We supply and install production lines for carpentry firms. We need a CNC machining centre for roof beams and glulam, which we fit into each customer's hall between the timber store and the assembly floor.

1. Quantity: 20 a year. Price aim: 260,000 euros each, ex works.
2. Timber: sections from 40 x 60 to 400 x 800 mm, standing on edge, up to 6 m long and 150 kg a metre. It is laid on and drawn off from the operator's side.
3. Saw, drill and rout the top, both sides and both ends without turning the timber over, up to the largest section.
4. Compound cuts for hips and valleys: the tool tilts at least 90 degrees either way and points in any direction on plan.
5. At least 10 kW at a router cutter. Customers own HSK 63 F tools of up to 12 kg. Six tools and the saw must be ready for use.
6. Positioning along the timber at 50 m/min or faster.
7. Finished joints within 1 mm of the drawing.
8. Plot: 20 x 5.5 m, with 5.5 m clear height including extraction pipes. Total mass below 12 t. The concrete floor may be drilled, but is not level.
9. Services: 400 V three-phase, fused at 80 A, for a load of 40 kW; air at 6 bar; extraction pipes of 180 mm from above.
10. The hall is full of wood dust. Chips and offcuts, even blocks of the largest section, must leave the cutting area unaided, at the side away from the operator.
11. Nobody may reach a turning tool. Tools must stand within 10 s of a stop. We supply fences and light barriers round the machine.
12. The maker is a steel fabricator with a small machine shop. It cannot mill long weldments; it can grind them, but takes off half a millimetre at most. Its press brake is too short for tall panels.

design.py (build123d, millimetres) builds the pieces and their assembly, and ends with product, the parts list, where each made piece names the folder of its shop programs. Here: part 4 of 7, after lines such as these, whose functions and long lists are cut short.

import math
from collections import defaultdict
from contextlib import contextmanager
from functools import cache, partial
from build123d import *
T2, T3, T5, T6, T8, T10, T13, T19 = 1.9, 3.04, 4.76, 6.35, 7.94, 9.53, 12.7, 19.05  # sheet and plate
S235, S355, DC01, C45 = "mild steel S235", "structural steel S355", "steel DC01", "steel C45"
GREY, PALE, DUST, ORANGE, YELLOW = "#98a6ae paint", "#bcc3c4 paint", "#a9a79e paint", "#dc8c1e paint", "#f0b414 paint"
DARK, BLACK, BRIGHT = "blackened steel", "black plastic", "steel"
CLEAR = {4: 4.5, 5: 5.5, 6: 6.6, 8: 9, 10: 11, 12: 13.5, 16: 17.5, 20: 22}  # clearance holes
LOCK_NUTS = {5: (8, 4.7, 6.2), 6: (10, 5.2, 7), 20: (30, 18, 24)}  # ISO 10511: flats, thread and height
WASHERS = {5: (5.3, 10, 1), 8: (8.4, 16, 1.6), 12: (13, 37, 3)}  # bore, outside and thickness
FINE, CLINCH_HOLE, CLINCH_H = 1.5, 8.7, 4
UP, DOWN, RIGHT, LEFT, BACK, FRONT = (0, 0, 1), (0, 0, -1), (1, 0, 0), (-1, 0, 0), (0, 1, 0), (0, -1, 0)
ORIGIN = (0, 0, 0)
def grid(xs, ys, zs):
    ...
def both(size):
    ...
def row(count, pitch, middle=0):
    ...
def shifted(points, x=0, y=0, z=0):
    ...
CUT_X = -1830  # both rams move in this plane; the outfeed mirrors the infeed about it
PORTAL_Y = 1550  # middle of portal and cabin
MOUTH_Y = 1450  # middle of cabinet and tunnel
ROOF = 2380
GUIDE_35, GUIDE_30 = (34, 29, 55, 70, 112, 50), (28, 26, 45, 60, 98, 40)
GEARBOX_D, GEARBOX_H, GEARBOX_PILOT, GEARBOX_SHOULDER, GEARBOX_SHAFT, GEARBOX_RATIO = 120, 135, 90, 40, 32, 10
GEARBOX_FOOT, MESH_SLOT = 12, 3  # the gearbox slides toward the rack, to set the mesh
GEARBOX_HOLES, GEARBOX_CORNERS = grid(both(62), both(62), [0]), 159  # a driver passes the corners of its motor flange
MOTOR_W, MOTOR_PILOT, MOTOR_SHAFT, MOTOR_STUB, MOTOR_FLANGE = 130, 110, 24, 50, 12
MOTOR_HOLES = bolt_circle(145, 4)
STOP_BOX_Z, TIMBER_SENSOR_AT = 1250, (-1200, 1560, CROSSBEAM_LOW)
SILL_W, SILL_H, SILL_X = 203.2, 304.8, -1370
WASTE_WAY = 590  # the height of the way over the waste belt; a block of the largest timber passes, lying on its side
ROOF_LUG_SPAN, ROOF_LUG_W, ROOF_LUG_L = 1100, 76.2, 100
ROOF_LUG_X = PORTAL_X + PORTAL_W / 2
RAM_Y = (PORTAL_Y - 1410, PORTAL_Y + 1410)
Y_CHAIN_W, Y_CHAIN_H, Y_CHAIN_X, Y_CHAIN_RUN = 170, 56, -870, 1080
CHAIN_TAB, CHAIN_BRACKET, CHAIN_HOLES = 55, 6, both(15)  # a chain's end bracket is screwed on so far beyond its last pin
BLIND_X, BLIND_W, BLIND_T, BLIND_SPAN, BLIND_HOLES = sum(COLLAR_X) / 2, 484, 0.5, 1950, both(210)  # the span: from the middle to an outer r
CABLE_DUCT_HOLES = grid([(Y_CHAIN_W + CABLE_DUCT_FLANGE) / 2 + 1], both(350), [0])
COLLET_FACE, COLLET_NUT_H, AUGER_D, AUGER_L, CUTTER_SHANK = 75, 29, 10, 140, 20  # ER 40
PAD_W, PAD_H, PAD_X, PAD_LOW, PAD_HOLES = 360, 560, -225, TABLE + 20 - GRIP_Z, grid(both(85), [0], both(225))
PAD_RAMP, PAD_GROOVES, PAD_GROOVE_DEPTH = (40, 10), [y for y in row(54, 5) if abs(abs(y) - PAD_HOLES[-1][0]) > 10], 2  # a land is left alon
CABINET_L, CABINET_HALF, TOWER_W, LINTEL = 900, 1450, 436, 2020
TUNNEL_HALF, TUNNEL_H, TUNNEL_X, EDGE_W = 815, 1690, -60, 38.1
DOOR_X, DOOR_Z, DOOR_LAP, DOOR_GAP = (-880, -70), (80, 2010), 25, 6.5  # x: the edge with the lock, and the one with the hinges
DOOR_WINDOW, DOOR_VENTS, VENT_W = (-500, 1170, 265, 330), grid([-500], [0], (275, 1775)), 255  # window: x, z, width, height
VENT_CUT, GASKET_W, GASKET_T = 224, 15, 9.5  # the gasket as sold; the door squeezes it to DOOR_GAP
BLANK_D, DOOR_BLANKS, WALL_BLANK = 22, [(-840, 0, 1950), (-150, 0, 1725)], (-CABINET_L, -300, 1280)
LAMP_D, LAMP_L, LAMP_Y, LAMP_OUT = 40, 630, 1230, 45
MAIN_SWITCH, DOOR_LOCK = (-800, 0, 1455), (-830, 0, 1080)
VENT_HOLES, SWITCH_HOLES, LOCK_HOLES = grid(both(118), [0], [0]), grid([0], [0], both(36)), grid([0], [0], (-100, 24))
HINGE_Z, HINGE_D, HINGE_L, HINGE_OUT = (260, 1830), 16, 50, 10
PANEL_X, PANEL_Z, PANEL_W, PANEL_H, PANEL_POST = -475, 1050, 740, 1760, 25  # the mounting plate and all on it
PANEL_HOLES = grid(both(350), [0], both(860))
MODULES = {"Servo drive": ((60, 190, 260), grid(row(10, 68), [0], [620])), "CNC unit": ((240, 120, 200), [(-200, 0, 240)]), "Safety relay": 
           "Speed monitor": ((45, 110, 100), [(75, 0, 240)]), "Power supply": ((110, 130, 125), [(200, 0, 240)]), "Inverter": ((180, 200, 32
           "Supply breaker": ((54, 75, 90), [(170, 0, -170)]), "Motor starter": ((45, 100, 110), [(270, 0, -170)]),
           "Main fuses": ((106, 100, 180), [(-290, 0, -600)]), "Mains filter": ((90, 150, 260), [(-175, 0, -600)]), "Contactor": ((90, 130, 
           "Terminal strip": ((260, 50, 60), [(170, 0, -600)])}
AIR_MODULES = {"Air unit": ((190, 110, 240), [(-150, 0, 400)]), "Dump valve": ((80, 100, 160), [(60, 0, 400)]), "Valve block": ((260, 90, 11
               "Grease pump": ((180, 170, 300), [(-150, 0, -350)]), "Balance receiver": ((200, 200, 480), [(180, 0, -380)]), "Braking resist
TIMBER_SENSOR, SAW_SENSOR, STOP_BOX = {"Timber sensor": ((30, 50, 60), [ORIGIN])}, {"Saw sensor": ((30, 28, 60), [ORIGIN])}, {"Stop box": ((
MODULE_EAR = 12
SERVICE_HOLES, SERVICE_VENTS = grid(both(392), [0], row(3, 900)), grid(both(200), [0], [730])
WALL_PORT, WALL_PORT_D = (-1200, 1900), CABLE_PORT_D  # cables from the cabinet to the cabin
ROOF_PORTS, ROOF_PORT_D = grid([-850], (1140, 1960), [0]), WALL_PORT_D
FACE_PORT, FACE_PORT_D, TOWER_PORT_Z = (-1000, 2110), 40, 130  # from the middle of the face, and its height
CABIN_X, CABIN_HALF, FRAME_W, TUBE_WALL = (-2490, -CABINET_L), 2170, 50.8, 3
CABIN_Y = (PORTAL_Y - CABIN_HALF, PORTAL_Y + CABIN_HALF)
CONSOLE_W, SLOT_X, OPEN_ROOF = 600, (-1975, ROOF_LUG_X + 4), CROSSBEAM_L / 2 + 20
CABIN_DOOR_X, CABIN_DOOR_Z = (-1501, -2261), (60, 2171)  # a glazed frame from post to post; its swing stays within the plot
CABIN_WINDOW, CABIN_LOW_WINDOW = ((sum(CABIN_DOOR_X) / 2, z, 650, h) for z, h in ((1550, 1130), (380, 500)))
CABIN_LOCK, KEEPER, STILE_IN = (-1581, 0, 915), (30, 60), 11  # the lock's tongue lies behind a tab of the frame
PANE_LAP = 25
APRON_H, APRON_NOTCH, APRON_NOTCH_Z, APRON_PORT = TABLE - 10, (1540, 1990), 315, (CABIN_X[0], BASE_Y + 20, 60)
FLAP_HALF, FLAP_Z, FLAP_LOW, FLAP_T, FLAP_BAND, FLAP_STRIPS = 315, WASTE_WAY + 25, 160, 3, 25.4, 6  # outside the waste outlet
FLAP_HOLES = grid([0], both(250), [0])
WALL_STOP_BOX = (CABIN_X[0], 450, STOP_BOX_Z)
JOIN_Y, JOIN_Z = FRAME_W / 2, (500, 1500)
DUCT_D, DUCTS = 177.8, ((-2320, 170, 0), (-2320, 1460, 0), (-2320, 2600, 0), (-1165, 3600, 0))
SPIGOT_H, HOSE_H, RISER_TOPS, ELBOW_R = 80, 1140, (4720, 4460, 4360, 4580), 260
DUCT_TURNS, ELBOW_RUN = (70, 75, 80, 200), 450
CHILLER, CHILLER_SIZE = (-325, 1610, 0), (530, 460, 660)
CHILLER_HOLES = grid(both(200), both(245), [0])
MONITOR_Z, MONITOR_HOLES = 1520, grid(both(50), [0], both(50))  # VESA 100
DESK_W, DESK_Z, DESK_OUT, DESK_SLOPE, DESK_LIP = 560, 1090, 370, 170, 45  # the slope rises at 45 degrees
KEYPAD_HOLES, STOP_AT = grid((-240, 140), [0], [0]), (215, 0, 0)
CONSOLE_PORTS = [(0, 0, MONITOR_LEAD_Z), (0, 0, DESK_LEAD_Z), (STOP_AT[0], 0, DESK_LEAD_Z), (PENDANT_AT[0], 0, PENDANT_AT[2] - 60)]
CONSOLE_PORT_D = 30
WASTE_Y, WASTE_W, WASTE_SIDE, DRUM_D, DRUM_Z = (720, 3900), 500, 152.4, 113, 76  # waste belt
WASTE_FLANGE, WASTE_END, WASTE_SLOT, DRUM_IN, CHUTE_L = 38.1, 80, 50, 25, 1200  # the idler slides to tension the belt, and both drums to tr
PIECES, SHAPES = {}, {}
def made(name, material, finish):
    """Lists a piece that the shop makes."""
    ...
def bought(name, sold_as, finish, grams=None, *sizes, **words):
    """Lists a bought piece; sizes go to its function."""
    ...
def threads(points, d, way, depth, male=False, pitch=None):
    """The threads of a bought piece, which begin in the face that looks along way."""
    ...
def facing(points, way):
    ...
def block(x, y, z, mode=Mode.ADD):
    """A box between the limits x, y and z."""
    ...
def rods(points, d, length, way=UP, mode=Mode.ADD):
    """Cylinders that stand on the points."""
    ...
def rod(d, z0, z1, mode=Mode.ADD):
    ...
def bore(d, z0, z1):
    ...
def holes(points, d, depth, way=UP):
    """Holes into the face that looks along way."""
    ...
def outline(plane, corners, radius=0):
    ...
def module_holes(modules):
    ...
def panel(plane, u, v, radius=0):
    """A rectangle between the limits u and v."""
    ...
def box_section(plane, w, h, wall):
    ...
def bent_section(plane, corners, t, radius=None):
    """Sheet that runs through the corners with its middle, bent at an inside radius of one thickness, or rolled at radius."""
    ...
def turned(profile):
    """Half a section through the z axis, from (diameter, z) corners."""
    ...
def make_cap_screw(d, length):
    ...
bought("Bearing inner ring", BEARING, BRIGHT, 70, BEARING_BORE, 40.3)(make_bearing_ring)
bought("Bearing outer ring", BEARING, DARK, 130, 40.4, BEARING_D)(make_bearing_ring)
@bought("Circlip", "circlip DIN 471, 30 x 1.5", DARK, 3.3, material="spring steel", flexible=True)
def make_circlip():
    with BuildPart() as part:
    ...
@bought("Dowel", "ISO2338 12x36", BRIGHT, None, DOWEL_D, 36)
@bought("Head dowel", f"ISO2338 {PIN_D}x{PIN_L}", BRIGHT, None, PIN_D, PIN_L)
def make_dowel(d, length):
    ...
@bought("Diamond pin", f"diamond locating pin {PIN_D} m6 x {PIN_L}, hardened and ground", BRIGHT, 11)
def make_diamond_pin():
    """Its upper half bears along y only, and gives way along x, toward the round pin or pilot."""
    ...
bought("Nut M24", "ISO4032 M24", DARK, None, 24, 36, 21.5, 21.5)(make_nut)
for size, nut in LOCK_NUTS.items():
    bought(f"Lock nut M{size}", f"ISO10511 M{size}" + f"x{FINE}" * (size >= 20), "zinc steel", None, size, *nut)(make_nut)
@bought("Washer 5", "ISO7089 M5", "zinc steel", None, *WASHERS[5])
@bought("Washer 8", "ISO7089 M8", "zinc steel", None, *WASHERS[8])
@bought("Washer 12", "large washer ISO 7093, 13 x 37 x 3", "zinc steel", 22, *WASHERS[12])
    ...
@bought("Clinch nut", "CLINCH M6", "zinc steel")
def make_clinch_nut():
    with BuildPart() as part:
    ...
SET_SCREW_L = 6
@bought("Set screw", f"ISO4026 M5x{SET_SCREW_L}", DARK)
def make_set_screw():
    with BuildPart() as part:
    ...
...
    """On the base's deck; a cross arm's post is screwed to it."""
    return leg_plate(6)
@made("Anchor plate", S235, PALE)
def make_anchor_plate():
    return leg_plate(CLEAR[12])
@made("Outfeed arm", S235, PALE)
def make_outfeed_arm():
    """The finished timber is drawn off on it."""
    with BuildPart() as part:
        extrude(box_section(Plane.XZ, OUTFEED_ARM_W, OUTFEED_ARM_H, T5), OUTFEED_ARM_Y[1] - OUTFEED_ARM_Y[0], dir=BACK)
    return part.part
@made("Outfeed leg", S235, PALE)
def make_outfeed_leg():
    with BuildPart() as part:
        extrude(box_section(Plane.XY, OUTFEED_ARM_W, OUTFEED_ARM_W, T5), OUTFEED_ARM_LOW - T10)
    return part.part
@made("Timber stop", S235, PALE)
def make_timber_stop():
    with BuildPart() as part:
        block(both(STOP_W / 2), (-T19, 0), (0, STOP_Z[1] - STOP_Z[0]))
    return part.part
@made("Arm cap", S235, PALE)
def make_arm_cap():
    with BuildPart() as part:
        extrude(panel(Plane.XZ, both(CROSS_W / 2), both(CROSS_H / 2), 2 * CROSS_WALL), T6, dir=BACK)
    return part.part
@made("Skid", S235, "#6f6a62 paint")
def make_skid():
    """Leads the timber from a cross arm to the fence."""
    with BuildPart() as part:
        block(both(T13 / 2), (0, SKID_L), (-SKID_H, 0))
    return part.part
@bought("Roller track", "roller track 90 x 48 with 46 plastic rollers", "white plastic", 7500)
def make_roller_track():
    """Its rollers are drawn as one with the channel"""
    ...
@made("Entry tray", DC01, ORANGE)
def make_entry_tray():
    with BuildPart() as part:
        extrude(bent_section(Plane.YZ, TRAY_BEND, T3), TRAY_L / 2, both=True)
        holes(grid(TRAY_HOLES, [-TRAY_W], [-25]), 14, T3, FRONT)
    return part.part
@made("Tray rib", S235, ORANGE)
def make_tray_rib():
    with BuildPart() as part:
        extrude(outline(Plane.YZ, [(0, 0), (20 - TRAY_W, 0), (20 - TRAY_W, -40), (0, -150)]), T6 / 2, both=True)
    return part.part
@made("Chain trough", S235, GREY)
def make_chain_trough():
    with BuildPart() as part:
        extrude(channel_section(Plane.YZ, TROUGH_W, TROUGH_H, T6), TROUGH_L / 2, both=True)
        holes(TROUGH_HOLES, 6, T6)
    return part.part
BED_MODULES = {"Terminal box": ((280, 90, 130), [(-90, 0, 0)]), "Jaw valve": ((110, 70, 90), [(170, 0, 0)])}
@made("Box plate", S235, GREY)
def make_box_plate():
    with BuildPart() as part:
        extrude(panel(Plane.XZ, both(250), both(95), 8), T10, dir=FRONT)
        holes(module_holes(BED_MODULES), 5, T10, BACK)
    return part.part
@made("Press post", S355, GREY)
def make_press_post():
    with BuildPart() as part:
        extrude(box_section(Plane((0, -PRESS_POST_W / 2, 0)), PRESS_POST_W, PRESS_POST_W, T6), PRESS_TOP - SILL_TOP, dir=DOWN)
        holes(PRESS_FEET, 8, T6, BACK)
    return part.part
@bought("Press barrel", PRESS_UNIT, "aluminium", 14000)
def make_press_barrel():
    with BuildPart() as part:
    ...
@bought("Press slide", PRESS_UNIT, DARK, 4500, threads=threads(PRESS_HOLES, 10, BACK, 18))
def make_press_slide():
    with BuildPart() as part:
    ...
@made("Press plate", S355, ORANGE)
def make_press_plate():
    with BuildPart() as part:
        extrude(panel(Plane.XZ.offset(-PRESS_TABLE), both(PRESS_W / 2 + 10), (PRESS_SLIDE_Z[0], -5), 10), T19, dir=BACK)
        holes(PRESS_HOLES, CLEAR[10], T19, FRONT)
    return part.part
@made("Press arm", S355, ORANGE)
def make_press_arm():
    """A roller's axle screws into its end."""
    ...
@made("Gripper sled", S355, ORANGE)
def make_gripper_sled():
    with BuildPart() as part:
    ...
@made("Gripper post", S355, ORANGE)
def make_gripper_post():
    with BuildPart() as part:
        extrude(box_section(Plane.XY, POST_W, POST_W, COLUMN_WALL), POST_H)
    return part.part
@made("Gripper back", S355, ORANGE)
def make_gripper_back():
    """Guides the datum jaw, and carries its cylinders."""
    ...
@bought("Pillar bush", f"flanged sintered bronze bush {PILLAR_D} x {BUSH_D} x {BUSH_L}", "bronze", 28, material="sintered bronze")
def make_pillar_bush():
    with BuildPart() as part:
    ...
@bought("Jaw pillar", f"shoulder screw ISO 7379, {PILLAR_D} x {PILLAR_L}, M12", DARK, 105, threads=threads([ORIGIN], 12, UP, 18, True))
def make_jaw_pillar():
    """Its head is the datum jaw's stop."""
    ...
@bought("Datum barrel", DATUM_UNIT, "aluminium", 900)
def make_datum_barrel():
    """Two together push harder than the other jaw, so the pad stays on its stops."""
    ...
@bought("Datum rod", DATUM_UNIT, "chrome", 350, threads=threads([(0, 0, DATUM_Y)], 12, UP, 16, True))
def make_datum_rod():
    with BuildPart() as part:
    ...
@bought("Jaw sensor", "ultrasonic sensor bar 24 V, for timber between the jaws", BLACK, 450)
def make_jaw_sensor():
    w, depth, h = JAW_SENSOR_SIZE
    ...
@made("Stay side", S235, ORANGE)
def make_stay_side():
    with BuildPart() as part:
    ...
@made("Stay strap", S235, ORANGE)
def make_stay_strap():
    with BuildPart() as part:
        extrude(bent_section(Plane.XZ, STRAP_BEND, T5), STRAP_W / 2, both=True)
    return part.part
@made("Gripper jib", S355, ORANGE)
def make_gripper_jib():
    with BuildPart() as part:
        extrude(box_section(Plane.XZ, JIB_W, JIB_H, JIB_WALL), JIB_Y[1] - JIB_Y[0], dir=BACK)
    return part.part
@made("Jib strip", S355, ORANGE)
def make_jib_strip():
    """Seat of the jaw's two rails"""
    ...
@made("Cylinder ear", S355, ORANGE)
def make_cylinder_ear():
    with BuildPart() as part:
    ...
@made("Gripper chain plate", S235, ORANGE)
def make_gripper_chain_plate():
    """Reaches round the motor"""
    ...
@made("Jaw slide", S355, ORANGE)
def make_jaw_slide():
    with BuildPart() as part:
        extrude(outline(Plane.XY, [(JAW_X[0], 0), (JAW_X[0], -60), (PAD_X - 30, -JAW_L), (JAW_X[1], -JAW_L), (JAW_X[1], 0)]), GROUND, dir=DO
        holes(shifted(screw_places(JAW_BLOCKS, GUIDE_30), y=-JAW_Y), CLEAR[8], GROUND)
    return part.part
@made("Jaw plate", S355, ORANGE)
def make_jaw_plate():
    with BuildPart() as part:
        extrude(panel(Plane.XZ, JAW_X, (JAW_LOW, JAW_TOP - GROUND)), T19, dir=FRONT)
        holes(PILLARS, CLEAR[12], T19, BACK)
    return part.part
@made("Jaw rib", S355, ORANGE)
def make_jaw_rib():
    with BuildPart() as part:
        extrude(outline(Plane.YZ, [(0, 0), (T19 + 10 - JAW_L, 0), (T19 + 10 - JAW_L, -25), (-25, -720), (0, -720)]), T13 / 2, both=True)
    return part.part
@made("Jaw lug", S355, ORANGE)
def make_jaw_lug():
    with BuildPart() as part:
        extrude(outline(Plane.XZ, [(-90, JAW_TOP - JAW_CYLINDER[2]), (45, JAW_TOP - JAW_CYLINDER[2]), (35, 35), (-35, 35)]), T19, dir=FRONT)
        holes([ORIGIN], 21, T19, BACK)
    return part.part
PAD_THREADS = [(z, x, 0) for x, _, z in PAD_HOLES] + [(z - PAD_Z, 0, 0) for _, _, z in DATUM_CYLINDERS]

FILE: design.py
@made("Jaw pad", C45, DARK)
def make_jaw_pad():
    """Its toothed face looks along z; both upright edges are ramped, to lead a bowed timber in."""
    run, drop = PAD_RAMP
    half = [(PAD_W / 2, 0), (PAD_W / 2, T19 - drop), (PAD_W / 2 - run, T19)]
    with BuildPart() as part:
        extrude(outline(Plane.YZ, half + [(-y, z) for y, z in reversed(half)]), PAD_H / 2, both=True)
        with BuildSketch(Plane.YZ.offset(-PAD_H)):
            with Locations(*[(y, T19) for y in PAD_GROOVES]):
                RegularPolygon(PAD_GROOVE_DEPTH, 4)
        extrude(amount=2 * PAD_H, mode=Mode.SUBTRACT)
        holes(PAD_THREADS, 12, T19, DOWN)
    return part.part


# ================================================================ electrical cabinet: two towers and a lintel over the tunnel
# The brake is too short for these panels, so they are flat and welded at their corners
WALL_H = ROOF - T3
INNER_X = (T3 - CABINET_L, -T3)
MOUTH_HALF = CABINET_HALF - TOWER_W


def portal_half(half, height):
    """Half a wall of the cabinet with half its opening; y = 0 is the middle."""
    return outline(Plane.YZ, [(-CABINET_HALF, 0), (-half, 0), (-half, height), (0, height), (0, WALL_H), (-CABINET_HALF, WALL_H)])


@made("Cabinet face", DC01, GREY)
def make_cabinet_face():
    with BuildPart() as part:
        extrude(portal_half(MOUTH_HALF, LINTEL), T3 / 2, both=True)
        holes([(T3 / 2, *FACE_PORT)], FACE_PORT_D, T3, RIGHT)
    return part.part


@made("Cabinet back", DC01, GREY)
def make_cabinet_back():
    with BuildPart() as part:
        extrude(portal_half(TUNNEL_HALF, TUNNEL_H), T3 / 2, both=True)
        holes(grid([T3 / 2], [JOIN_Y - CABINET_HALF], JOIN_Z), CLEAR[6], T3, RIGHT)
        holes([(T3 / 2, *WALL_PORT)], WALL_PORT_D, T3, RIGHT)
    return part.part


@made("Tower wall", DC01, GREY)
def make_tower_wall():
    with BuildPart() as part:
        extrude(panel(Plane.XZ, both(CABINET_L / 2 - T3), (0, LINTEL)), T3 / 2, both=True)
        holes([(0, T3 / 2, TOWER_PORT_Z)], WALL_PORT_D, T3, BACK)  # cables to the conveyors
    return part.part


def door_opening(x, z):
    return panel(Plane.XY, (min(x) + DOOR_LAP, max(x) - DOOR_LAP), (z[0] + DOOR_LAP, z[1] - DOOR_LAP), 6)


DOOR_MIDDLE = (sum(DOOR_X) / 2, 0, sum(DOOR_Z) / 2)


def tower_front():
    with BuildSketch(Plane.XZ) as sketch:
        add(panel(Plane.XY, INNER_X, (0, WALL_H)))
        add(door_opening(DOOR_X, DOOR_Z), mode=Mode.SUBTRACT)
    return sketch.sketch


@made("Door frame", DC01, GREY)
def make_door_frame():
    with BuildPart() as part:
        extrude(tower_front(), T3, dir=BACK)
    return part.part


@made("Service frame", DC01, GREY)
def make_service_frame():
    with BuildPart() as part:
        extrude(tower_front(), T3, dir=FRONT)
        holes(shifted(SERVICE_HOLES, *DOOR_MIDDLE), CLINCH_HOLE, T3, BACK)
    return part.part


def vents(spots):
    """Cut-outs and holes for filter fans, through a sheet that lies on y = 0."""
    for x, _, z in spots:
        extrude(panel(Plane.XZ, [x + u for u in both(VENT_CUT / 2)], [z + v for v in both(VENT_CUT / 2)], 12), T3, both=True, mode=Mode.SUBTRACT)
        holes(shifted(VENT_HOLES, x, T3, z), CLEAR[5], 2 * T3, BACK)


@made("Service cover", DC01, GREY)
def make_service_cover():
    with BuildPart() as part:
        extrude(panel(Plane.XZ, both((DOOR_X[1] - DOOR_X[0]) / 2), both((DOOR_Z[1] - DOOR_Z[0]) / 2), 6), T3, dir=BACK)
        holes(SERVICE_HOLES, CLEAR[6], T3, FRONT)
        vents(SERVICE_VENTS)
    return part.part


@made("Tower floor", DC01, GREY)
def make_tower_floor():
    with BuildPart() as part:
        extrude(panel(Plane.XY, INNER_X, both(TOWER_W / 2 - T3)), T3)
    return part.part


@made("Soffit", DC01, GREY)
def make_soffit():
    with BuildPart() as part:
        extrude(panel(Plane.XY, INNER_X, both(MOUTH_HALF + T3)), T3)
    return part.part


Y_CHAIN_HOLES = [(Y_CHAIN_X + x, y - out * (Y_CHAIN_RUN + CHAIN_TAB - Y_CHAIN_LOOP), 0) for y, out in zip(RAM_Y, (-1, 1)) for x in CHAIN_HOLES]
ROOF_NUTS = Y_CHAIN_HOLES + shifted(CHILLER_HOLES, *CHILLER) + shifted(CABLE_DUCT_HOLES, Y_CHAIN_X, PORTAL_Y)


@made("Cabinet roof", DC01, DUST)
def make_cabinet_roof():
    with BuildPart() as part:
        extrude(panel(Plane.XY, (-CABINET_L, 0), (0, 2 * CABINET_HALF)), T3, dir=DOWN)
        holes(ROOF_NUTS, CLINCH_HOLE, T3)
        holes(ROOF_PORTS + [CHILLER], ROOF_PORT_D, T3)
    return part.part


TUNNEL_L = TUNNEL_X - EDGE_W - INNER_X[0]


@made("Tunnel side", DC01, GREY)
def make_tunnel_side():
    with BuildPart() as part:
        extrude(panel(Plane.XZ, (0, TUNNEL_L), (200, TUNNEL_H)), T3 / 2, both=True)
    return part.part


@made("Tunnel top", DC01, GREY)
def make_tunnel_top():
    with BuildPart() as part:
        extrude(panel(Plane.XY, (0, TUNNEL_L), both(TUNNEL_HALF + T3)), T3)
    return part.part


EDGE_H = TUNNEL_H - EDGE_W / 2 - T10


@made("Tunnel post", S235, ORANGE)
def make_tunnel_post():
    with BuildPart() as part:
        extrude(box_section(Plane.XY, EDGE_W, EDGE_W, TUBE_WALL), EDGE_H)
    return part.part


@made("Tunnel rail", S235, ORANGE)
def make_tunnel_rail():
    with BuildPart() as part:
        extrude(box_section(Plane.XZ, EDGE_W, EDGE_W, TUBE_WALL), TUNNEL_HALF + EDGE_W / 2, both=True)
    return part.part


@bought("Tunnel lamp", "LED tube lamp 24 V 10 W with a holding magnet at each end", "#8f8a80 plastic", 600)
def make_tunnel_lamp():
    with BuildPart() as part:
        rods([(LAMP_OUT, -LAMP_L / 2, LAMP_D / 2)], LAMP_D, LAMP_L, BACK)
        for y in both(LAMP_L / 2 - 15):
            rods([(LAMP_OUT, y - 15, LAMP_D / 2)], LAMP_D + 8, 30, BACK)
            block((-12, LAMP_OUT), (y - 15, y + 15), (0, 12))
    return part.part


@made("Panel stud", S235, GREY)
def make_panel_stud():
    with BuildPart() as part:
        rod(T19, 0, PANEL_POST)
        bore(8, 0, PANEL_POST)
    return part.part


def mounting_plate(modules):
    with BuildPart() as part:
        extrude(panel(Plane.XZ, both(PANEL_W / 2), both(PANEL_H / 2), 8), T6, dir=FRONT)
        holes(PANEL_HOLES, CLEAR[8], T6, BACK)
        holes(module_holes(modules), 5, T6, BACK)
    return part.part


@made("Mounting plate", S235, PALE)
def make_mounting_plate():
    return mounting_plate(MODULES)


@made("Air plate", S235, PALE)
def make_air_plate():
    return mounting_plate(AIR_MODULES)


def make_module(width, depth, height):
    """A housed unit with an ear above and below; its front looks along -y."""
    with BuildPart() as part:
        block(both(width / 2), (-depth, 0), both(height / 2))
        chamfer(part.faces().sort_by(Axis.Y)[0].edges(), 3)
        block(both(15), (-3, 0), both(height / 2 + MODULE_EAR + 8))
        holes(grid([0], [0], both(height / 2 + MODULE_EAR)), CLEAR[5], 3, BACK)
        block(both(width / 4), (-depth, 2 - depth), (height / 8, height / 3), Mode.SUBTRACT)
    return part.part


for unit, sold_as, finish, grams in [
    ("Servo drive", "servo drive 400 V, 14 A, 42 A peak, with DC link, safe torque off and brake output", "#3a3f45 plastic", 3000), ("CNC unit", "CNC with PLC and 64 inputs and outputs, 24 V 60 W", "#c9ccce plastic", 2500),
    ("Safety relay", "programmable safety relay 24 V, 10 two-channel inputs, instant and delayed outputs", "#e8c515 plastic", 600), ("Power supply", "power supply 400 V to 24 V 40 A, fused", "aluminium", 1500),
    ("Inverter", "spindle inverter 400 V 32 A, 350 W loss, with its own fan, brake chopper and safe torque off", "#3a3f45 plastic", 7500), ("Braking resistor", "braking resistor 22 ohm 1 kW with thermal switch", "aluminium", 2000),
    ("Main fuses", "fuse switch NH00 with three fuses 80 A", "#c9ccce plastic", 1100), ("Balance receiver", "air receiver 10 l with relieving regulator and safety valve", "#2a62a8 paint", 6500),
    ("Mains filter", "mains filter 400 V 100 A", "aluminium", 4000), ("Contactor", "contactor 400 V 80 A, coil 24 V, with mirror contacts", "#c9ccce plastic", 1400), ("Terminal strip", "terminal strip with fuses and earth bar", "#8a8f94 plastic", 900),
    ("Air unit", "filter, dryer and regulator G1/2, 6 bar", "#2a62a8 plastic", 2000), ("Valve block", "valve terminal, 8 valves and 8 inputs, 24 V", "aluminium", 2200), ("Grease pump", "progressive lubrication pump 24 V", BLACK, 4500),
    ("Speed monitor", "safe speed and standstill monitor 24 V for two spindles", "#e8c515 plastic", 300), ("Dump valve", "two-channel safe exhaust valve G1/2, 24 V, with pressure switch", "#e8c515 plastic", 1900),
    ("Supply breaker", "circuit breaker 400 V 6 A, three poles", "#c9ccce plastic", 350), ("Motor starter", "motor starter 400 V 1 A with overload release, coil 24 V", "#c9ccce plastic", 450),
    ("Timber sensor", "laser distance sensor 24 V, 2 m", BLACK, 120), ("Saw sensor", "two-channel inductive safety switch 24 V, 8 mm", "#e8c515 plastic", 100),
    ("Terminal box", "terminal box IP65 280 x 130 x 90", "#d5e0ec plastic", 1200), ("Jaw valve", "two 5/3 solenoid valves 24 V with regulator and pressure switches", "#6b6258 plastic", 1100)]:
    bought(unit, sold_as, finish, grams, *{**MODULES, **AIR_MODULES, **BED_MODULES, **TIMBER_SENSOR, **SAW_SENSOR}[unit][0])(make_module)


@bought("Stop box", "two-channel emergency stop button in its box, IP65", "#e8c515 plastic", 250)
def make_stop_box():
    size, _ = STOP_BOX["Stop box"]
    with BuildPart() as part:
        add(make_module(*size))
        rods([(0, 2 - size[1], 0)], 22, 16, FRONT)
        rods([(0, -14 - size[1], 0)], 40, 12, FRONT)
    return part.part


# ================================================================ doors; each counts from its hinge axis, with its inner face at y = 0
def pane_holes(window):
    rows = 2 + window[3] // 400 * 2
    return grid(both(window[2] / 2 + PANE_LAP / 2), [0], [z * (window[3] - 60) for z in row(rows, 1 / (rows - 1))])


def hand_of(x):
    """1 for a door whose hinges are on its right, -1 on its left."""
    return 1 if x[1] > x[0] else -1


def from_hinge(points, x):
    return shifted(points, -x[1] - hand_of(x) * HINGE_OUT)


def door_edges(x):
    return sorted(u for u, _, _ in from_hinge(grid(x, [0], [0]), x))


def window_place(x, window):
    return from_hinge([(window[0], 0, window[1])], x)[0]


def door_leaf(x, z, lock, *windows):
    with BuildPart() as part:
        with BuildSketch(Plane.XZ):
            add(panel(Plane.XY, door_edges(x), z, 4))
            for window in windows:
                with Locations((window_place(x, window)[0], window[1])):
                    RectangleRounded(*window[2:], 10, mode=Mode.SUBTRACT)
        extrude(amount=T3)
        holes([p for window in windows for p in shifted(pane_holes(window), *window_place(x, window))], CLEAR[5], T3, BACK)
        holes(from_hinge([lock], x), 22.5, T3, BACK)
        holes(from_hinge(shifted(LOCK_HOLES, *lock), x), CLEAR[5], T3, BACK)
    return part.part


@made("Cabinet door", DC01, GREY)
def make_cabinet_door():
    with BuildPart() as part:
        add(door_leaf(DOOR_X, DOOR_Z, DOOR_LOCK, DOOR_WINDOW))
        vents(from_hinge(DOOR_VENTS, DOOR_X))
        holes(from_hinge(DOOR_BLANKS, DOOR_X), BLANK_D, T3, BACK)
        switch = from_hinge([MAIN_SWITCH], DOOR_X)[0]
        holes([switch], 51, T3, BACK)
        holes(shifted(SWITCH_HOLES, *switch), CLEAR[5], T3, BACK)
    return part.part


GASKET = f"self-adhesive hollow sponge seal {GASKET_W} x {GASKET_T}, 25 N a metre at 3 mm"


@bought("Door gasket", GASKET, "#2b2b2b rubber", 160, DOOR_X, DOOR_Z, material="foam")
@bought("Cabin gasket", GASKET, "#2b2b2b rubber", 170, CABIN_DOOR_X, CABIN_DOOR_Z, material="foam")
def make_door_gasket(door, z):
    """Keeps the wood dust on its side of the door; drawn solid and unsqueezed"""
    x = door_edges(door)
    with BuildPart() as part:
        with BuildSketch(Plane.XZ):
            for inset, mode in ((5, Mode.ADD), (5 + GASKET_W, Mode.SUBTRACT)):
                add(panel(Plane.XY, (x[0] + inset, x[1] - inset), (z[0] + inset, z[1] - inset)), mode=mode)
        extrude(amount=-GASKET_T)
    return part.part


INTERLOCK, INTERLOCK_OUT, TARGET_REACH = (CABIN_DOOR_X[0] + 45, 0, 730), 36, 100  # upright beside the door; the target reaches over the stile
INTERLOCK_HOLES, TARGET_T = grid([0], [0], both(35)), INTERLOCK_OUT - DOOR_GAP - T3
TARGET = from_hinge(shifted([INTERLOCK], -TARGET_REACH), CABIN_DOOR_X)[0]


@made("Cabin door", DC01, GREY)
def make_cabin_door():
    with BuildPart() as part:
        add(door_leaf(CABIN_DOOR_X, CABIN_DOOR_Z, CABIN_LOCK, CABIN_WINDOW, CABIN_LOW_WINDOW))
        holes(shifted(INTERLOCK_HOLES, *TARGET), CLEAR[5], T3, BACK)
    return part.part


RIB_W, RIB_WALL, RIB_L, CABINET_RIBS = 25.4, 2, 1800, (-60, -690)
STILE_X, STILE_Z = ((low + STILE_IN + RIB_W / 2, high - STILE_IN - RIB_W / 2) for low, high in (door_edges(CABIN_DOOR_X), CABIN_DOOR_Z))  # the middles of the frame's tubes


def door_tube(plane, length):
    with BuildPart() as part:
        extrude(box_section(plane, RIB_W, RIB_W, RIB_WALL), length / 2, both=True)
    return part.part


@made("Door rib", S235, GREY)
def make_door_rib():
    return door_tube(Plane.XY, RIB_L)


@made("Door stile", S235, GREY)
def make_door_stile():
    return door_tube(Plane.XY, STILE_Z[1] - STILE_Z[0] + RIB_W)


@made("Door rail", S235, GREY)
def make_door_rail():
    return door_tube(Plane.YZ, STILE_X[1] - STILE_X[0] - RIB_W)


def pane(window, t):
    with BuildPart() as part:
        extrude(panel(Plane.XY, both(window[2] / 2 + PANE_LAP), both(window[3] / 2 + PANE_LAP), 12), t)
        holes([(x, z, t) for x, _, z in pane_holes(window)], CLEAR[6], t)
    return part.part


@made("Cabinet pane", "PC", "#30363a clear")
def make_cabinet_pane():
    return pane(DOOR_WINDOW, T5)


@made("Cabin pane", "PC", "clear")
def make_cabin_pane():
    return pane(CABIN_WINDOW, T8)


@made("Low cabin pane", "PC", "clear")
def make_low_cabin_pane():
    return pane(CABIN_LOW_WINDOW, T8)


HINGE_Y = DOOR_GAP + T3 / 2  # from the wall to the hinge's axis


@bought("Hinge pin half", "weld-on lift-off hinge 16 x 100, pin half", GREY, 90, material=S235)
def make_hinge_pin_half():
    with BuildPart() as part:
        rod(HINGE_D - 1, -HINGE_L, 0)
        block(both(4), (0, HINGE_Y), (-HINGE_L, 0))
        rod(8.9, 0, 25)
    return part.part


@bought("Hinge socket half", "weld-on lift-off hinge 16 x 100, socket half", GREY, 70, 1, material=S235)
@bought("Left hinge socket half", "weld-on lift-off hinge 16 x 100, socket half for a left-hand door", GREY, 70, -1, material=S235)
def make_hinge_socket_half(hand):
    with BuildPart() as part:
        rod(HINGE_D - 1, 0, HINGE_L)
        block((-hand * HINGE_OUT, 0), both(3), (0, HINGE_L))
        block((-2 * hand * HINGE_OUT, 0), (-T3 / 2 - 4, -T3 / 2), (0, HINGE_L))
        bore(9, 0, 27)
    return part.part


LOCK = "swing handle with key cylinder, quarter-turn cam and detent"
TONGUE_Y, TONGUE_T = DOOR_GAP + T3 + 0.1, 5


@bought("Lock case", LOCK, BLACK, 90, threads=threads(shifted(LOCK_HOLES, y=-T3), 5, BACK, 8))
def make_lock_case():
    with BuildPart() as part:
        extrude(panel(Plane.XZ.offset(T3), both(16), (-115, 34), 8), 10, dir=FRONT)
        rods([(0, -T3, 0)], 22, T3 + TONGUE_Y - 0.1, BACK)
        holes([(0, 20, 0)], 14.1, 40, BACK)
        holes(shifted(LOCK_HOLES, y=-T3), 5, 8, BACK)
    return part.part


@bought("Lock handle", LOCK, BLACK, 80, threads=threads([(0, TONGUE_Y, 0)], 6, BACK, 12))
def make_lock_handle():
    with BuildPart() as part:
        extrude(panel(Plane.XZ.offset(T3 + 10.1), both(11), (-105, 14), 8), 14, dir=FRONT)
        rods([(0, -T3 - 24.1, -88)], 17, 2, FRONT)
        rods([(0, -T3 - 10.1, 0)], 14, T3 + 10.1 + TONGUE_Y, BACK)
        holes([(0, TONGUE_Y, 0)], 6, 12, BACK)
    return part.part


@bought("Lock tongue", LOCK, "zinc steel", 30)
def make_lock_tongue():
    """Its ramps draw the door onto the gasket."""
    with BuildPart() as part:
        extrude(panel(Plane.XZ.offset(-TONGUE_Y - TONGUE_T), (-50, 16), both(16), 12), TONGUE_T - 4, dir=FRONT)
        extrude(part.faces().sort_by(Axis.Y)[0], 4, taper=65)
        holes([(0, TONGUE_Y, 0)], CLEAR[6], TONGUE_T, FRONT)
    return part.part


FILTER_FAN, FAN_D = "filter fan 24 V 40 W, 230 m3/h, with louvred grille and mat, cut-out 224", 200


@bought("Filter mat", FILTER_FAN, "white plastic", 15, material="felt")
def make_filter_mat():
    with BuildPart() as part:
        rods([(0, -2, 0)], FAN_D, 10, BACK)
    return part.part


@bought("Filter fan", FILTER_FAN, "#c4bfb2 plastic", 1600)
def make_filter_fan():
    """The door's two blow in; the air crosses the lintel, passes the braking resistor, and leaves by the service cover's two."""
    with BuildPart() as part:
        extrude(panel(Plane.XZ, both(VENT_W / 2), both(VENT_W / 2), 6), 8, dir=FRONT)
        extrude(panel(Plane.XZ, both(VENT_CUT / 2 - 1), both(VENT_CUT / 2 - 1), 12), 70, dir=BACK)
        for z in row(11, 20):
            block(both(106), (-8, -2), (z - 4, z + 4), Mode.SUBTRACT)
        holes([(0, 70, 0)], FAN_D, 73, BACK)
        holes(VENT_HOLES, CLEAR[5], 8, BACK)
    return part.part


@bought("Main switch", "main switch 400 V 100 A for door mounting, lockable, with shrouded terminals", "#c23a2c plastic", 600)
def make_main_switch():
    with BuildPart() as part:
        extrude(panel(Plane.XZ, both(45), both(45), 8), 8, dir=FRONT)
        rods([(0, -8, 0)], 56, 8, FRONT)
        block(both(8), (-36, -16), both(27))
        rods([ORIGIN], 50, 90, BACK)
        holes(SWITCH_HOLES, CLEAR[5], 8, BACK)
    return part.part


# ================================================================ cabin: sheets welded on a tube frame
FRAME_X = (CABIN_X[0] + T3 + FRAME_W / 2, CABIN_X[1] - T3 - FRAME_W / 2)
FRAME_Y = (CABIN_Y[0] + T3 + FRAME_W / 2, CABIN_Y[1] - T3 - FRAME_W / 2)
CONSOLE_X = CABIN_X[1] - CONSOLE_W / 2
SPLIT_X = CABIN_X[1] - CONSOLE_W


@made("Cabin post", S235, GREY)
def make_cabin_post():
    with BuildPart() as part:
        extrude(box_section(Plane.XY, FRAME_W, FRAME_W, TUBE_WALL), WALL_H - FRAME_W)
    return part.part


@made("Joining post", S235, GREY)
def make_joining_post():
    """The cabinet is screwed to it."""
    with BuildPart() as part:
        extrude(box_section(Plane.XY, FRAME_W, FRAME_W, T6), WALL_H - FRAME_W)
        holes(grid([FRAME_W / 2], [0], JOIN_Z), 6, T6, RIGHT)
    return part.part


@made("Long rail", S235, GREY)
def make_long_rail():
    with BuildPart() as part:
        extrude(box_section(Plane.XZ, FRAME_W, FRAME_W, TUBE_WALL), CABIN_HALF - T3 - FRAME_W, both=True)
    return part.part


@made("End rail", S235, GREY)
def make_end_rail():
    with BuildPart() as part:
        extrude(box_section(Plane.YZ, FRAME_W, FRAME_W, TUBE_WALL), (CABIN_X[1] - CABIN_X[0]) / 2 - T3, both=True)
    return part.part


def side_sheet(y, z=(0, WALL_H)):
    with BuildPart() as part:
        extrude(panel(Plane.YZ, (0, y[1] - y[0]), z), T3, dir=RIGHT)
    return part.part


LEFT_Y = (CABIN_Y[0] + T3, MOUTH_Y - TUNNEL_HALF, MOUTH_Y + TUNNEL_HALF, CABIN_Y[1] - T3)
RIGHT_Y = (CABIN_Y[0] + T3, MOUTH_Y - CABINET_HALF, MOUTH_Y + CABINET_HALF, CABIN_Y[1] - T3)


@made("Near left wall", DC01, GREY)
def make_near_left_wall():
    spot = (0, WALL_STOP_BOX[1] - LEFT_Y[0], STOP_BOX_Z)
    with BuildPart() as part:
        add(side_sheet(LEFT_Y[:2]))
        holes(shifted(module_holes(STOP_BOX), *spot), CLEAR[5], T3, LEFT)
        holes([spot], 13, T3, LEFT)
    return part.part


@made("Outfeed header", DC01, GREY)
def make_outfeed_header():
    return side_sheet(LEFT_Y[1:3], (TUNNEL_H, WALL_H))


@made("Outfeed apron", DC01, GREY)
def make_outfeed_apron():
    near, far = (y - LEFT_Y[1] for y in APRON_NOTCH)
    with BuildPart() as part:
        add(side_sheet(LEFT_Y[1:3], (0, APRON_H)))
        block((0, T3), (near, far), (APRON_NOTCH_Z, APRON_H), Mode.SUBTRACT)
        holes([(0, APRON_PORT[1] - LEFT_Y[1], APRON_PORT[2])], WALL_PORT_D, T3, LEFT)
    return part.part


@bought("Waste flap", "strip curtain of coated aramid for woodworking machines, 630 x 470", "#3a3a38 rubber", 1100, material="rubber CR")
def make_waste_flap():
    """Catches what the saw throws; offcuts push the strips aside. Its two layers are drawn as one"""
    with BuildPart() as part:
        block((0, FLAP_T), both(FLAP_HALF), (FLAP_LOW - FLAP_Z, FLAP_BAND / 2))
        for y in row(FLAP_STRIPS - 1, 2 * FLAP_HALF / FLAP_STRIPS):
            block((0, FLAP_T), (y - 1, y + 1), (FLAP_LOW - FLAP_Z, -FLAP_BAND), Mode.SUBTRACT)
        holes(FLAP_HOLES, CLEAR[6], FLAP_T, LEFT)
    return part.part


@made("Flap bar", S235, GREY)
def make_flap_bar():
    with BuildPart() as part:
        block((0, T6), both(FLAP_HALF), both(FLAP_BAND / 2))
        holes(FLAP_HOLES, 6, T6, LEFT)
    return part.part


@made("Far left wall", DC01, GREY)
def make_far_left_wall():
    return side_sheet(LEFT_Y[2:])


@made("Near right wall", DC01, GREY)
def make_near_right_wall():
    with BuildPart() as part:
        add(side_sheet(RIGHT_Y[:2]))
        holes([(0, WALL_BLANK[1] - RIGHT_Y[0], WALL_BLANK[2])], BLANK_D, T3, LEFT)
    return part.part


@made("Far right wall", DC01, GREY)
def make_far_right_wall():
    return side_sheet(RIGHT_Y[2:])

@made("Console wall", DC01, GREY)
def make_console_wall():
    with BuildPart() as part:
        extrude(panel(Plane.XZ, both(CONSOLE_W / 2), (0, WALL_H)), T3, dir=BACK)
        holes(shifted(MONITOR_HOLES, z=MONITOR_Z), CLEAR[4], T3, FRONT)
        holes(CONSOLE_PORTS, CONSOLE_PORT_D, T3, FRONT)
        holes(shifted(shifted(INTERLOCK_HOLES, *INTERLOCK), -CONSOLE_X), CLEAR[5], T3, FRONT)
        holes(shifted([INTERLOCK], -CONSOLE_X), 13, T3, FRONT)
    return part.part


@made("Cabin door frame", DC01, GREY)
def make_cabin_door_frame():
    with BuildPart() as part:
        with BuildSketch(Plane.XZ):
            add(panel(Plane.XY, (CABIN_X[0] - SPLIT_X, 0), (0, WALL_H)))
            add(door_opening([x - SPLIT_X for x in CABIN_DOOR_X], CABIN_DOOR_Z), mode=Mode.SUBTRACT)
            with Locations((CABIN_DOOR_X[0] - DOOR_LAP - SPLIT_X + 12, CABIN_LOCK[2])):
                RectangleRounded(KEEPER[0] + 12, KEEPER[1], 6, align=(Align.MAX, Align.CENTER))
        extrude(amount=-T3)
    return part.part


@bought("Door interlock", "two-channel door interlock with guard locking, 1000 N by a permanent magnet that 24 V lets go, with escape release", "#c23a2c plastic", 400)
def make_door_interlock():
    with BuildPart() as part:
        block((-30, 20), (-INTERLOCK_OUT, 0), both(50))
        holes(INTERLOCK_HOLES, CLEAR[5], INTERLOCK_OUT, BACK)
    return part.part


@bought("Interlock target", "coded target plate for the door interlock", "#c23a2c plastic", 150)
def make_interlock_target():
    """Its tongue lies flat on the magnet's face, square to the door's pull."""
    with BuildPart() as part:
        block(both(15), (-TARGET_T, 0), both(50))
        block((-15, TARGET_REACH + 20), (-TARGET_T - 10, -TARGET_T), both(25))
        holes(INTERLOCK_HOLES, CLEAR[5], TARGET_T, BACK)
    return part.part


@made("Narrow back wall", DC01, GREY)
def make_narrow_back_wall():
    with BuildPart() as part:
        extrude(panel(Plane.XZ, (0, CONSOLE_W), (0, WALL_H)), T3, dir=FRONT)
    return part.part


@made("Wide back wall", DC01, GREY)
def make_wide_back_wall():
    left, right = (CUT_X - SPLIT_X + x for x in both(WASTE_W / 2 + WASTE_FLANGE + 6))
    with BuildPart() as part:
        extrude(outline(Plane.XZ, [(CABIN_X[0] - SPLIT_X, 0), (left, 0), (left, WASTE_WAY), (right, WASTE_WAY), (right, 0), (0, 0), (0, WALL_H), (CABIN_X[0] - SPLIT_X, WALL_H)]), T3, dir=FRONT)
        holes([(CUT_X - SPLIT_X + x, 0, FLAP_Z) for _, x, _ in FLAP_HOLES], CLEAR[6], T3, BACK)
    return part.part


ROOF_SPLIT = 2030
ROOF_LUG_HOLES = grid([ROOF_LUG_X + ROOF_LUG_HOLE], [PORTAL_Y + y for y in both(ROOF_LUG_SPAN)], [0])

ROLL_ROOF_HOLES = [(CUT_X + BLIND_X + x, PORTAL_Y + out * (BLIND_SPAN - y), 0) for out in both(1) for x, y, _ in ROLL_FOOT_HOLES]


def roof_sheet(x, y):
    """The roof between the limits x and y, counted from its near left corner."""
    def on_it(points):
        return shifted([p for p in points if x[0] < p[0] < x[1] and y[0] < p[1] < y[1]], -x[0], -y[0])
    with BuildPart() as part:
        extrude(panel(Plane.XY, (0, x[1] - x[0]), (0, y[1] - y[0])), T3, dir=DOWN)
        for points, d in ((on_it(DUCTS), DUCT_D - 8), (on_it(ROOF_LUG_HOLES), CLEAR[6]), (on_it(ROLL_ROOF_HOLES), CLEAR[5])):
            if points:
                holes(points, d, T3)
    return part.part


ROOF_ENDS = (PORTAL_Y - OPEN_ROOF, PORTAL_Y + OPEN_ROOF)
ROOF_SHEETS = {"Near left roof": ((CABIN_X[0], SLOT_X[0]), (ROOF_ENDS[0], ROOF_SPLIT)), "Far left roof": ((CABIN_X[0], SLOT_X[0]), (ROOF_SPLIT, ROOF_ENDS[1])),
               "Right roof": ((SLOT_X[1], CABIN_X[1]), (ROOF_ENDS[0], PORTAL_Y)), "Near end roof": (CABIN_X, (CABIN_Y[0], ROOF_ENDS[0])), "Far end roof": (CABIN_X, (ROOF_ENDS[1], CABIN_Y[1]))}


@made("Near left roof", DC01, DUST)
def make_near_left_roof():
    return roof_sheet(*ROOF_SHEETS["Near left roof"])


@made("Far left roof", DC01, DUST)
def make_far_left_roof():
    return roof_sheet(*ROOF_SHEETS["Far left roof"])


@made("Right roof", DC01, DUST)
def make_right_roof():
    return roof_sheet(*ROOF_SHEETS["Right roof"])


@made("Near end roof", DC01, DUST)
def make_near_end_roof():
    return roof_sheet(*ROOF_SHEETS["Near end roof"])


@made("Far end roof", DC01, DUST)
def make_far_end_roof():
    return roof_sheet(*ROOF_SHEETS["Far end roof"])


# ================================================================ console
DESK_BEND = [(-T3 / 2, DESK_SLOPE - T3), (-DESK_SLOPE, -T3 / 2), (T3 / 2 - DESK_OUT, -T3 / 2), (T3 / 2 - DESK_OUT, -DESK_LIP)]
SLOPE_WAY = (Vector(0, *DESK_BEND[0]) - Vector(0, *DESK_BEND[1])).normalized().cross(Vector(LEFT))
SLOPE = Plane((Vector(0, *DESK_BEND[0]) + Vector(0, *DESK_BEND[1])) / 2 + SLOPE_WAY * T3 / 2, x_dir=RIGHT, z_dir=SLOPE_WAY)


@made("Desk", DC01, GREY)
def make_desk():
    with BuildPart() as part:
        extrude(bent_section(Plane.YZ, DESK_BEND, T3), DESK_W / 2, both=True)
        holes([SLOPE.from_local_coords(p) for p in KEYPAD_HOLES], CLEAR[5], T3, SLOPE_WAY)
        holes([SLOPE.from_local_coords(STOP_AT), SLOPE.origin], 22.5, T3, SLOPE_WAY)
    return part.part


@made("Desk cheek", DC01, GREY)
def make_desk_cheek():
    with BuildPart() as part:
        extrude(outline(Plane.YZ, [(0, DESK_SLOPE + 3), (-DESK_SLOPE, 2), (-DESK_OUT, 2), (-DESK_OUT, -DESK_LIP), (0, -150)]), T3 / 2, both=True)
    return part.part


MONITOR = "industrial monitor 19 inch, 24 V 30 W, VESA 100"


@bought("Monitor", MONITOR, "#c9ccce plastic", 4500, threads=threads(MONITOR_HOLES, 4, BACK, 10))
def make_monitor():
    with BuildPart() as part:
        extrude(panel(Plane.XZ, both(210), both(175), 10), 45, dir=FRONT)
        block(both(185), (-45, -40), both(148), Mode.SUBTRACT)
        holes(MONITOR_HOLES, 4, 10, BACK)
    return part.part


@bought("Monitor screen", MONITOR, "#15170f plastic", 600)
def make_monitor_screen():
    with BuildPart() as part:
        block(both(185), (-43, -40), both(148))
    return part.part


@bought("Keypad", "machine control panel with 10 keys and 2 override knobs, 24 V", "#4a5056 plastic", 900)
def make_keypad():
    with BuildPart() as part:
        extrude(panel(Plane.XY, (-255, 155), both(80), 8), 8)
        rods(grid(row(5, 45, -110), both(35), [8]), 26, 8)
        rods(grid([70], both(35), [8]), 36, 20)
        holes(KEYPAD_HOLES, CLEAR[5], 8, DOWN)
    return part.part


STOP_BUTTON = "two-channel emergency stop button 22 mm"


@bought("Stop button", STOP_BUTTON, "#d0261c plastic", 80, threads=threads([ORIGIN], 22, UP, 14, True, 1.5))
def make_stop_button():
    with BuildPart() as part:
        revolve(turned([(0, -40), (20, -40), (20, -14), (22, -14), (22, 0), (30, 0), (30, 10), (22, 10), (22, 20), (40, 20), (40, 28), (28, 33), (0, 33)]), Axis.Z)
    return part.part


@bought("Stop button nut", "ring nut M22 x 1.5", BLACK, 5, threads=threads([ORIGIN], 22, UP, 6, False, 1.5))
def make_stop_button_nut():
    with BuildPart() as part:
        rod(30, -6, 0)
        bore(22, -6, 0)
    return part.part


@bought("Keyboard", "industrial keyboard, cordless", "#3b3b3b plastic", 700)
def make_keyboard():
    with BuildPart() as part:
        extrude(panel(Plane.XY, both(200), both(70), 8), 14)
        with Locations((0, 0, 16)), GridLocations(31, 31, 12, 4):
            Box(26, 26, 4)
    return part.part


@bought("Mouse", "cordless mouse", "white plastic", 90)
def make_mouse():
    with BuildPart() as part:
        extrude(panel(Plane.XY, both(30), both(52), 26), 30)
        fillet(part.edges().group_by(Axis.Z)[-1], 20)
    return part.part


@bought("Pendant", "hand wheel pendant 24 V with holding magnet", BLACK, 600)
def make_pendant():
    with BuildPart() as part:
        extrude(panel(Plane.XZ, both(36), both(110), 14), 50, dir=FRONT)
        rods([(0, -50, -55)], 58, 18, FRONT)
        rods([(x, -50, 60) for x in both(17)], 22, 14, FRONT)
    return part.part


# ================================================================ chiller and extraction
CHILLER_UNIT = "spindle chiller 400 V 2 kW"
GRILLE = ((-215, 195), (275, 560))


@bought("Chiller", CHILLER_UNIT, "#dfe5ec paint", 62000)
def make_chiller():
    w, d, h = CHILLER_SIZE
    with BuildPart() as part:
        extrude(outline(Plane.XZ, [(-w / 2, 0), (w / 2, 0), (w / 2, h - 110), (w / 2 - 65, h), (-w / 2, h)]), d / 2, both=True)
        block(GRILLE[0], (-d / 2, 6 - d / 2), GRILLE[1], Mode.SUBTRACT)
        block((-65, 55), (-d / 2, 6 - d / 2), (580, 630), Mode.SUBTRACT)
        block((w / 2 - 4, w / 2), (-70, -50), (30, 330), Mode.SUBTRACT)  # level gauge
        block((w / 2 - 3, w / 2), (-200, -130), (350, 500), Mode.SUBTRACT)
        rods([(150, -130, h)], 50, 18)  # filler cap
        rods([(w / 2 - 50, y, h - 65) for y in (-20, 140)], 40, 45, (0.86, 0, 0.51))  # hose couplings
        for x in both(200):
            block((x - 20, x + 20), both(d / 2 + 28), (0, 4))
        holes(CHILLER_HOLES, CLEAR[6], 4, DOWN)
    return part.part


@bought("Chiller grille", CHILLER_UNIT, "#8b9498 paint", 900)
def make_chiller_grille():
    with BuildPart() as part:
        block(GRILLE[0], (2, 6), GRILLE[1])
        for z in row(14, 19, sum(GRILLE[1]) / 2):
            block((GRILLE[0][0] + 10, GRILLE[0][1] - 10), (2, 4.5), (z - 4, z + 4), Mode.SUBTRACT)
    return part.part


@bought("Chiller display", CHILLER_UNIT, BLACK, 100)
def make_chiller_display():
    with BuildPart() as part:
        block((-65, 55), (-2, 6), (580, 630))
    return part.part


@made("Duct spigot", S235, DUST)
def make_duct_spigot():
    with BuildPart() as part:
        rod(DUCT_D, 0, SPIGOT_H)
        bore(DUCT_D - 2 * TUBE_WALL, 0, SPIGOT_H)
    return part.part


HOSE_WALL, HOSE_LOW, HOSE_LAP = 3, 15, 60


@bought("Duct hose", "spiral extraction hose 180", "#b49b7c plastic", 1800, material="TPU")
def make_duct_hose():
    with BuildPart() as part:
        rod(DUCT_D + 2 * HOSE_WALL, 0, HOSE_H)
        bore(DUCT_D - 0.08, 0, HOSE_H)
    return part.part


@bought("Hose clamp", "hose clamp 170 to 190", "stainless steel", 60)
def make_hose_clamp():
    d = DUCT_D + 2 * HOSE_WALL
    with BuildPart() as part:
        rod(d + 3, 0, 14)
        block((d / 2, d / 2 + 12), both(14), (0, 14))
        bore(d - 0.04, 0, 14)
    return part.part


RISER_LOW = ROOF + HOSE_LOW + HOSE_H - HOSE_LAP


def make_riser(top):
    """A galvanised pipe with its bend."""
    h = top - RISER_LOW
    with BuildPart() as part:
        with BuildLine(Plane.XZ):
            Line((0, 0), (0, h))
            JernArc((0, h), (0, 1), ELBOW_R, -90)
            Line((ELBOW_R, h + ELBOW_R), (ELBOW_R + ELBOW_RUN, h + ELBOW_R))
        with BuildSketch():
            Circle(DUCT_D / 2)
            Circle(DUCT_D / 2 - 0.8, mode=Mode.SUBTRACT)
        sweep()
        for z in (HOSE_LAP, h - 20):
            revolve(panel(Plane.XZ, (DUCT_D / 2 - 0.4, DUCT_D / 2 + 5), (z, z + 14)), Axis.Z)
    return part.part


for letter, top in zip("ABCD", RISER_TOPS):
    bought(f"Riser {letter}", f"galvanised extraction pipe 180 x {top - RISER_LOW} with 90 degree bend", "zinc steel", 7000, top)(make_riser)


# ================================================================ putting it together
PLACES, BODIES = defaultdict(list), defaultdict(list, frame=[])
JOINS, JOINTS, STOPS, COUPLES, DRIVES, TOOLS, SLINGS, CABLES, ORDER = ([] for _ in range(9))
BENCHES = [ORDER]


def rounded(vector):
    return [round(c, 4) + 0.0 for c in vector]

@cache
def symmetry(name):
    """The axis across which a piece is its own mirror image, and where that plane lies."""
    shape = SHAPES[name]()
    box, centre = shape.bounding_box(), tuple(shape.center(CenterOf.MASS))
    middle, size = tuple(box.center()), tuple(box.size)
    axis = min((k for k in range(3) if abs(centre[k] - middle[k]) < 0.002), key=lambda k: round(size[k]))
    return axis, middle[axis]


class Station:
    """A frame of reference on one body. A mirrored station is reflected in the cutting plane."""

    def __init__(self, body="frame", frame=Location(), mirrored=False):
        self.body, self.frame, self.mirrored = body, frame, mirrored

    def at(self, place=ORIGIN, body=None):
        place = Pos(place) if isinstance(place, tuple) else place.location if isinstance(place, Plane) else place
        return Station(body or self.body, self.frame * place, self.mirrored)

    def point(self, p=ORIGIN):
        x, y, z = (self.frame * Pos(p)).position
        return Vector(2 * CUT_X - x if self.mirrored else x, y, z)

    def way(self, v):
        return self.point(v) - self.point()

    def location(self, name):
        if not self.mirrored:
            return self.frame
        axis, middle = symmetry(name)
        origin = tuple(2 * middle * (k == axis) for k in range(3))
        return Plane(self.point(origin), x_dir=self.way(LEFT if axis == 0 else RIGHT), z_dir=self.way(DOWN if axis == 2 else UP)).location

    def copies(self, name, *places):
        names = []
        for place in places or [ORIGIN]:
            PLACES[name].append(self.at(place).location(name))
            names.append(f"{name}-{len(PLACES[name])}")
        BODIES[self.body] += names
        return names

    def step(self, copies, way=UP, travel=100, **words):
        BENCHES[-1].append({"put": list(copies), **(words or {"from": rounded(self.way(way)), "travel": travel})})
        return copies

    def put(self, name, *places, way=UP, travel=100, **words):
        return self.step(self.copies(name, *places), way, travel, **words)

    def weld(self, name, to, *places, way=UP, travel=100):
        """Each copy is welded to all of to."""
        return join(self.put(name, *places, way=way, travel=travel), to, "weld")

    def screws(self, points, d, length, way=UP, singly=False, **words):
        name = f"Screw M{d}x{length}"
        if name not in PIECES:
            bought(name, f"ISO4762 M{d}x{length}", DARK, None, d, length)(make_cap_screw)
        for batch in [[p] for p in points] if singly else [points]:
            self.put(name, *facing(batch, way), way=way, travel=length + 5 + d * singly, **words)

    def rail_screws(self, heads, length, way, blocks, run):
        """Those that a block covers go in last, with the blocks run aside."""
        centres = [PLACES[name][int(k) - 1].position for name, k in (copy.rsplit("-") for copy in blocks)]
        covered = [p for p in heads if any((self.point(p) - centre).length < GUIDE_35[3] for centre in centres)]
        self.screws([p for p in heads if p not in covered], 8, length, way)
        if covered:
            self.screws(covered, 8, length, way, path=[rounded(self.way(way) * (length + 20))], aside={copy: rounded(self.way(run)) for copy in blocks})

    def bolts(self, points, d, grip, way=UP, washers=False):
        """Screws through a stack that is grip thick, with lock nuts behind it."""
        back, washer = -Vector(way), WASHERS[d][2] if washers else 0
        self.screws(points, d, next(length for length in (16, 20, 25, 30, 40, 50) if length > grip + washer + LOCK_NUTS[d][2]), way)
        for name, depth in [(f"Washer {d}", grip)] * washers + [(f"Lock nut M{d}", grip + washer)]:
            self.put(name, *facing([Vector(p) + back * depth for p in points], back), way=back, travel=16)

    def clinched(self, name, place, nuts, behind, way):
        """A sheet whose clinch nuts are pressed in before it is fitted."""
        with self.bench(name.lower(), way):
            sheet = self.put(name, place)
            join(self.put("Clinch nut", *facing(shifted(nuts, *place), behind), way=behind, travel=10), sheet, "press")
        return sheet

    def pulley(self, name, z, way, travel):
        _, height, shaft, boss = PULLEYS[name][2]
        pulley = self.put(name, (0, 0, z), way=way, travel=travel)
        self.put("Set screw", *facing([(-shaft / 2 - SET_SCREW_L, 0, z + set_screw_z(height, boss))], LEFT), way=LEFT, travel=25)
        return pulley

    def grommets(self, points, d, way, sheets):
        """Each is pushed into its sheet, or all into one."""
        join_pairs(self.put(f"Grommet {d}", *facing(points, way), way=way, travel=20), sheets * len(points), "press")

    @contextmanager
    def bench(self, name, way=UP, travel=100, **words):
        """What is put inside is built aside first, and comes as one."""
        BENCHES.append([])
        yield
        ORDER.append({"group": name, "steps": BENCHES.pop()})
        self.step([f"@{name}"], way, travel, **words)

    def joint(self, name, kind, axis, body=None, **words):
        """A joint through this station's origin; gives the station on the body that it moves."""
        JOINTS.append({"name": name, "type": kind, "on": self.body, "moves": body or name, "at": rounded(self.point()), "axis": rounded(self.way(axis)), **words})
        return self.at(body=body or name)


def join(copies, others, how):
    JOINS.extend([a, b, how] for a in copies for b in others)
    return copies


def join_pairs(copies, others, how):
    JOINS.extend([a, b, how] for a, b in zip(copies, others))
    return copies


def couple(follows, drive, between, **words):
    COUPLES.append({"follows": follows, "drive": drive, "between": between, **words})


def drive(joint, by, rated, peak, speed, brake=False):
    DRIVES.append({"joint": joint, "by": by, "rated": round(rated, 1), "peak": round(peak, 1), "speed": speed, "brake": brake})


def stop(joint, at, between):
    STOPS.append({"joint": joint, "at": at, "between": between})


def turned_about_z(point, angle):
    return Pos(point) * Rot(Z=angle)


def along(point, x_dir, z_dir=UP):
    return Plane(point, x_dir=x_dir, z_dir=z_dir)


FLOOR, OUTFEED = Station(), Station(mirrored=True)
BEDS = (FLOOR, OUTFEED)
SIDES = (-1, 1)
EFFICIENCY = 0.9


@contextmanager
def through_roof(bed):
    """What is put inside is let down through the slot in the cabin's roof, and then brought across from the cutting plane."""
    first = len(ORDER)
    yield
    for step in ORDER[first:]:
        if "put" in step:
            step["path"] = [rounded(Vector(step.pop("from")) * step.pop("travel")), rounded(bed.way((CUT_X - SILL_X, 0, 0))), [0, 0, ROOF]]


def rack_drive(axis, slide, station, rack, torque, pinion_d, speed, hand, slot_angle, screw=30):
    """Servo, planetary gearbox and pinion; the station lies on the plate that carries them."""
    output, rotor = station.joint(f"{slide} pinion", "hinge", UP), station.joint(f"{slide} rotor", "hinge", UP)
    _, out, inp = station.step(station.copies("Gearbox", Rot(Z=slot_angle)) + output.copies("Gearbox output") + rotor.copies("Gearbox input"))
    station.put("Washer 8", *shifted(GEARBOX_HOLES, z=GEARBOX_FOOT), travel=GEARBOX_H)
    station.screws(shifted(GEARBOX_HOLES, z=GEARBOX_FOOT + WASHERS[8][2]), 8, screw, path=[rounded(station.way(UP) * (GEARBOX_H + screw))])
    pinion = output.put(f"{axis} pinion", (0, 0, -PINION_DROP), way=DOWN, travel=40)
    under = (0, 0, -PINION_DROP - WASHERS[12][2])
    output.put("Washer 12", under, way=DOWN, travel=20)
    output.screws([under], 12, 20, DOWN)
    motor = station.step(station.copies(f"{axis} motor", (0, 0, GEARBOX_H)) + rotor.copies(f"{axis} rotor", (0, 0, GEARBOX_H)))
    station.screws(shifted(MOTOR_HOLES, z=GEARBOX_H + MOTOR_FLANGE), 8, 25)
    couple(output.body, slide, pinion + rack, ratio=hand * 360 / (math.pi * pinion_d), unit=True)
    couple(rotor.body, output.body, [inp, out], ratio=GEARBOX_RATIO, unit=True)
    force = torque * GEARBOX_RATIO * EFFICIENCY / (pinion_d / 2000)
    drive(slide, motor, force, 2 * force, speed, brake=True)


def tool_holder(station, tool):
    """A collet chuck with its tool; z = 0 is the spindle's face."""
    chuck = station.put("Collet chuck")
    collet = station.put(f"Collet {AUGER_D if tool == 'Auger' else CUTTER_SHANK}", way=DOWN, travel=60)
    station.put("Collet nut", way=DOWN, travel=40)
    join(station.put(tool, (0, 0, -COLLET_FACE), way=DOWN, travel=50), collet, "press")
    return chuck
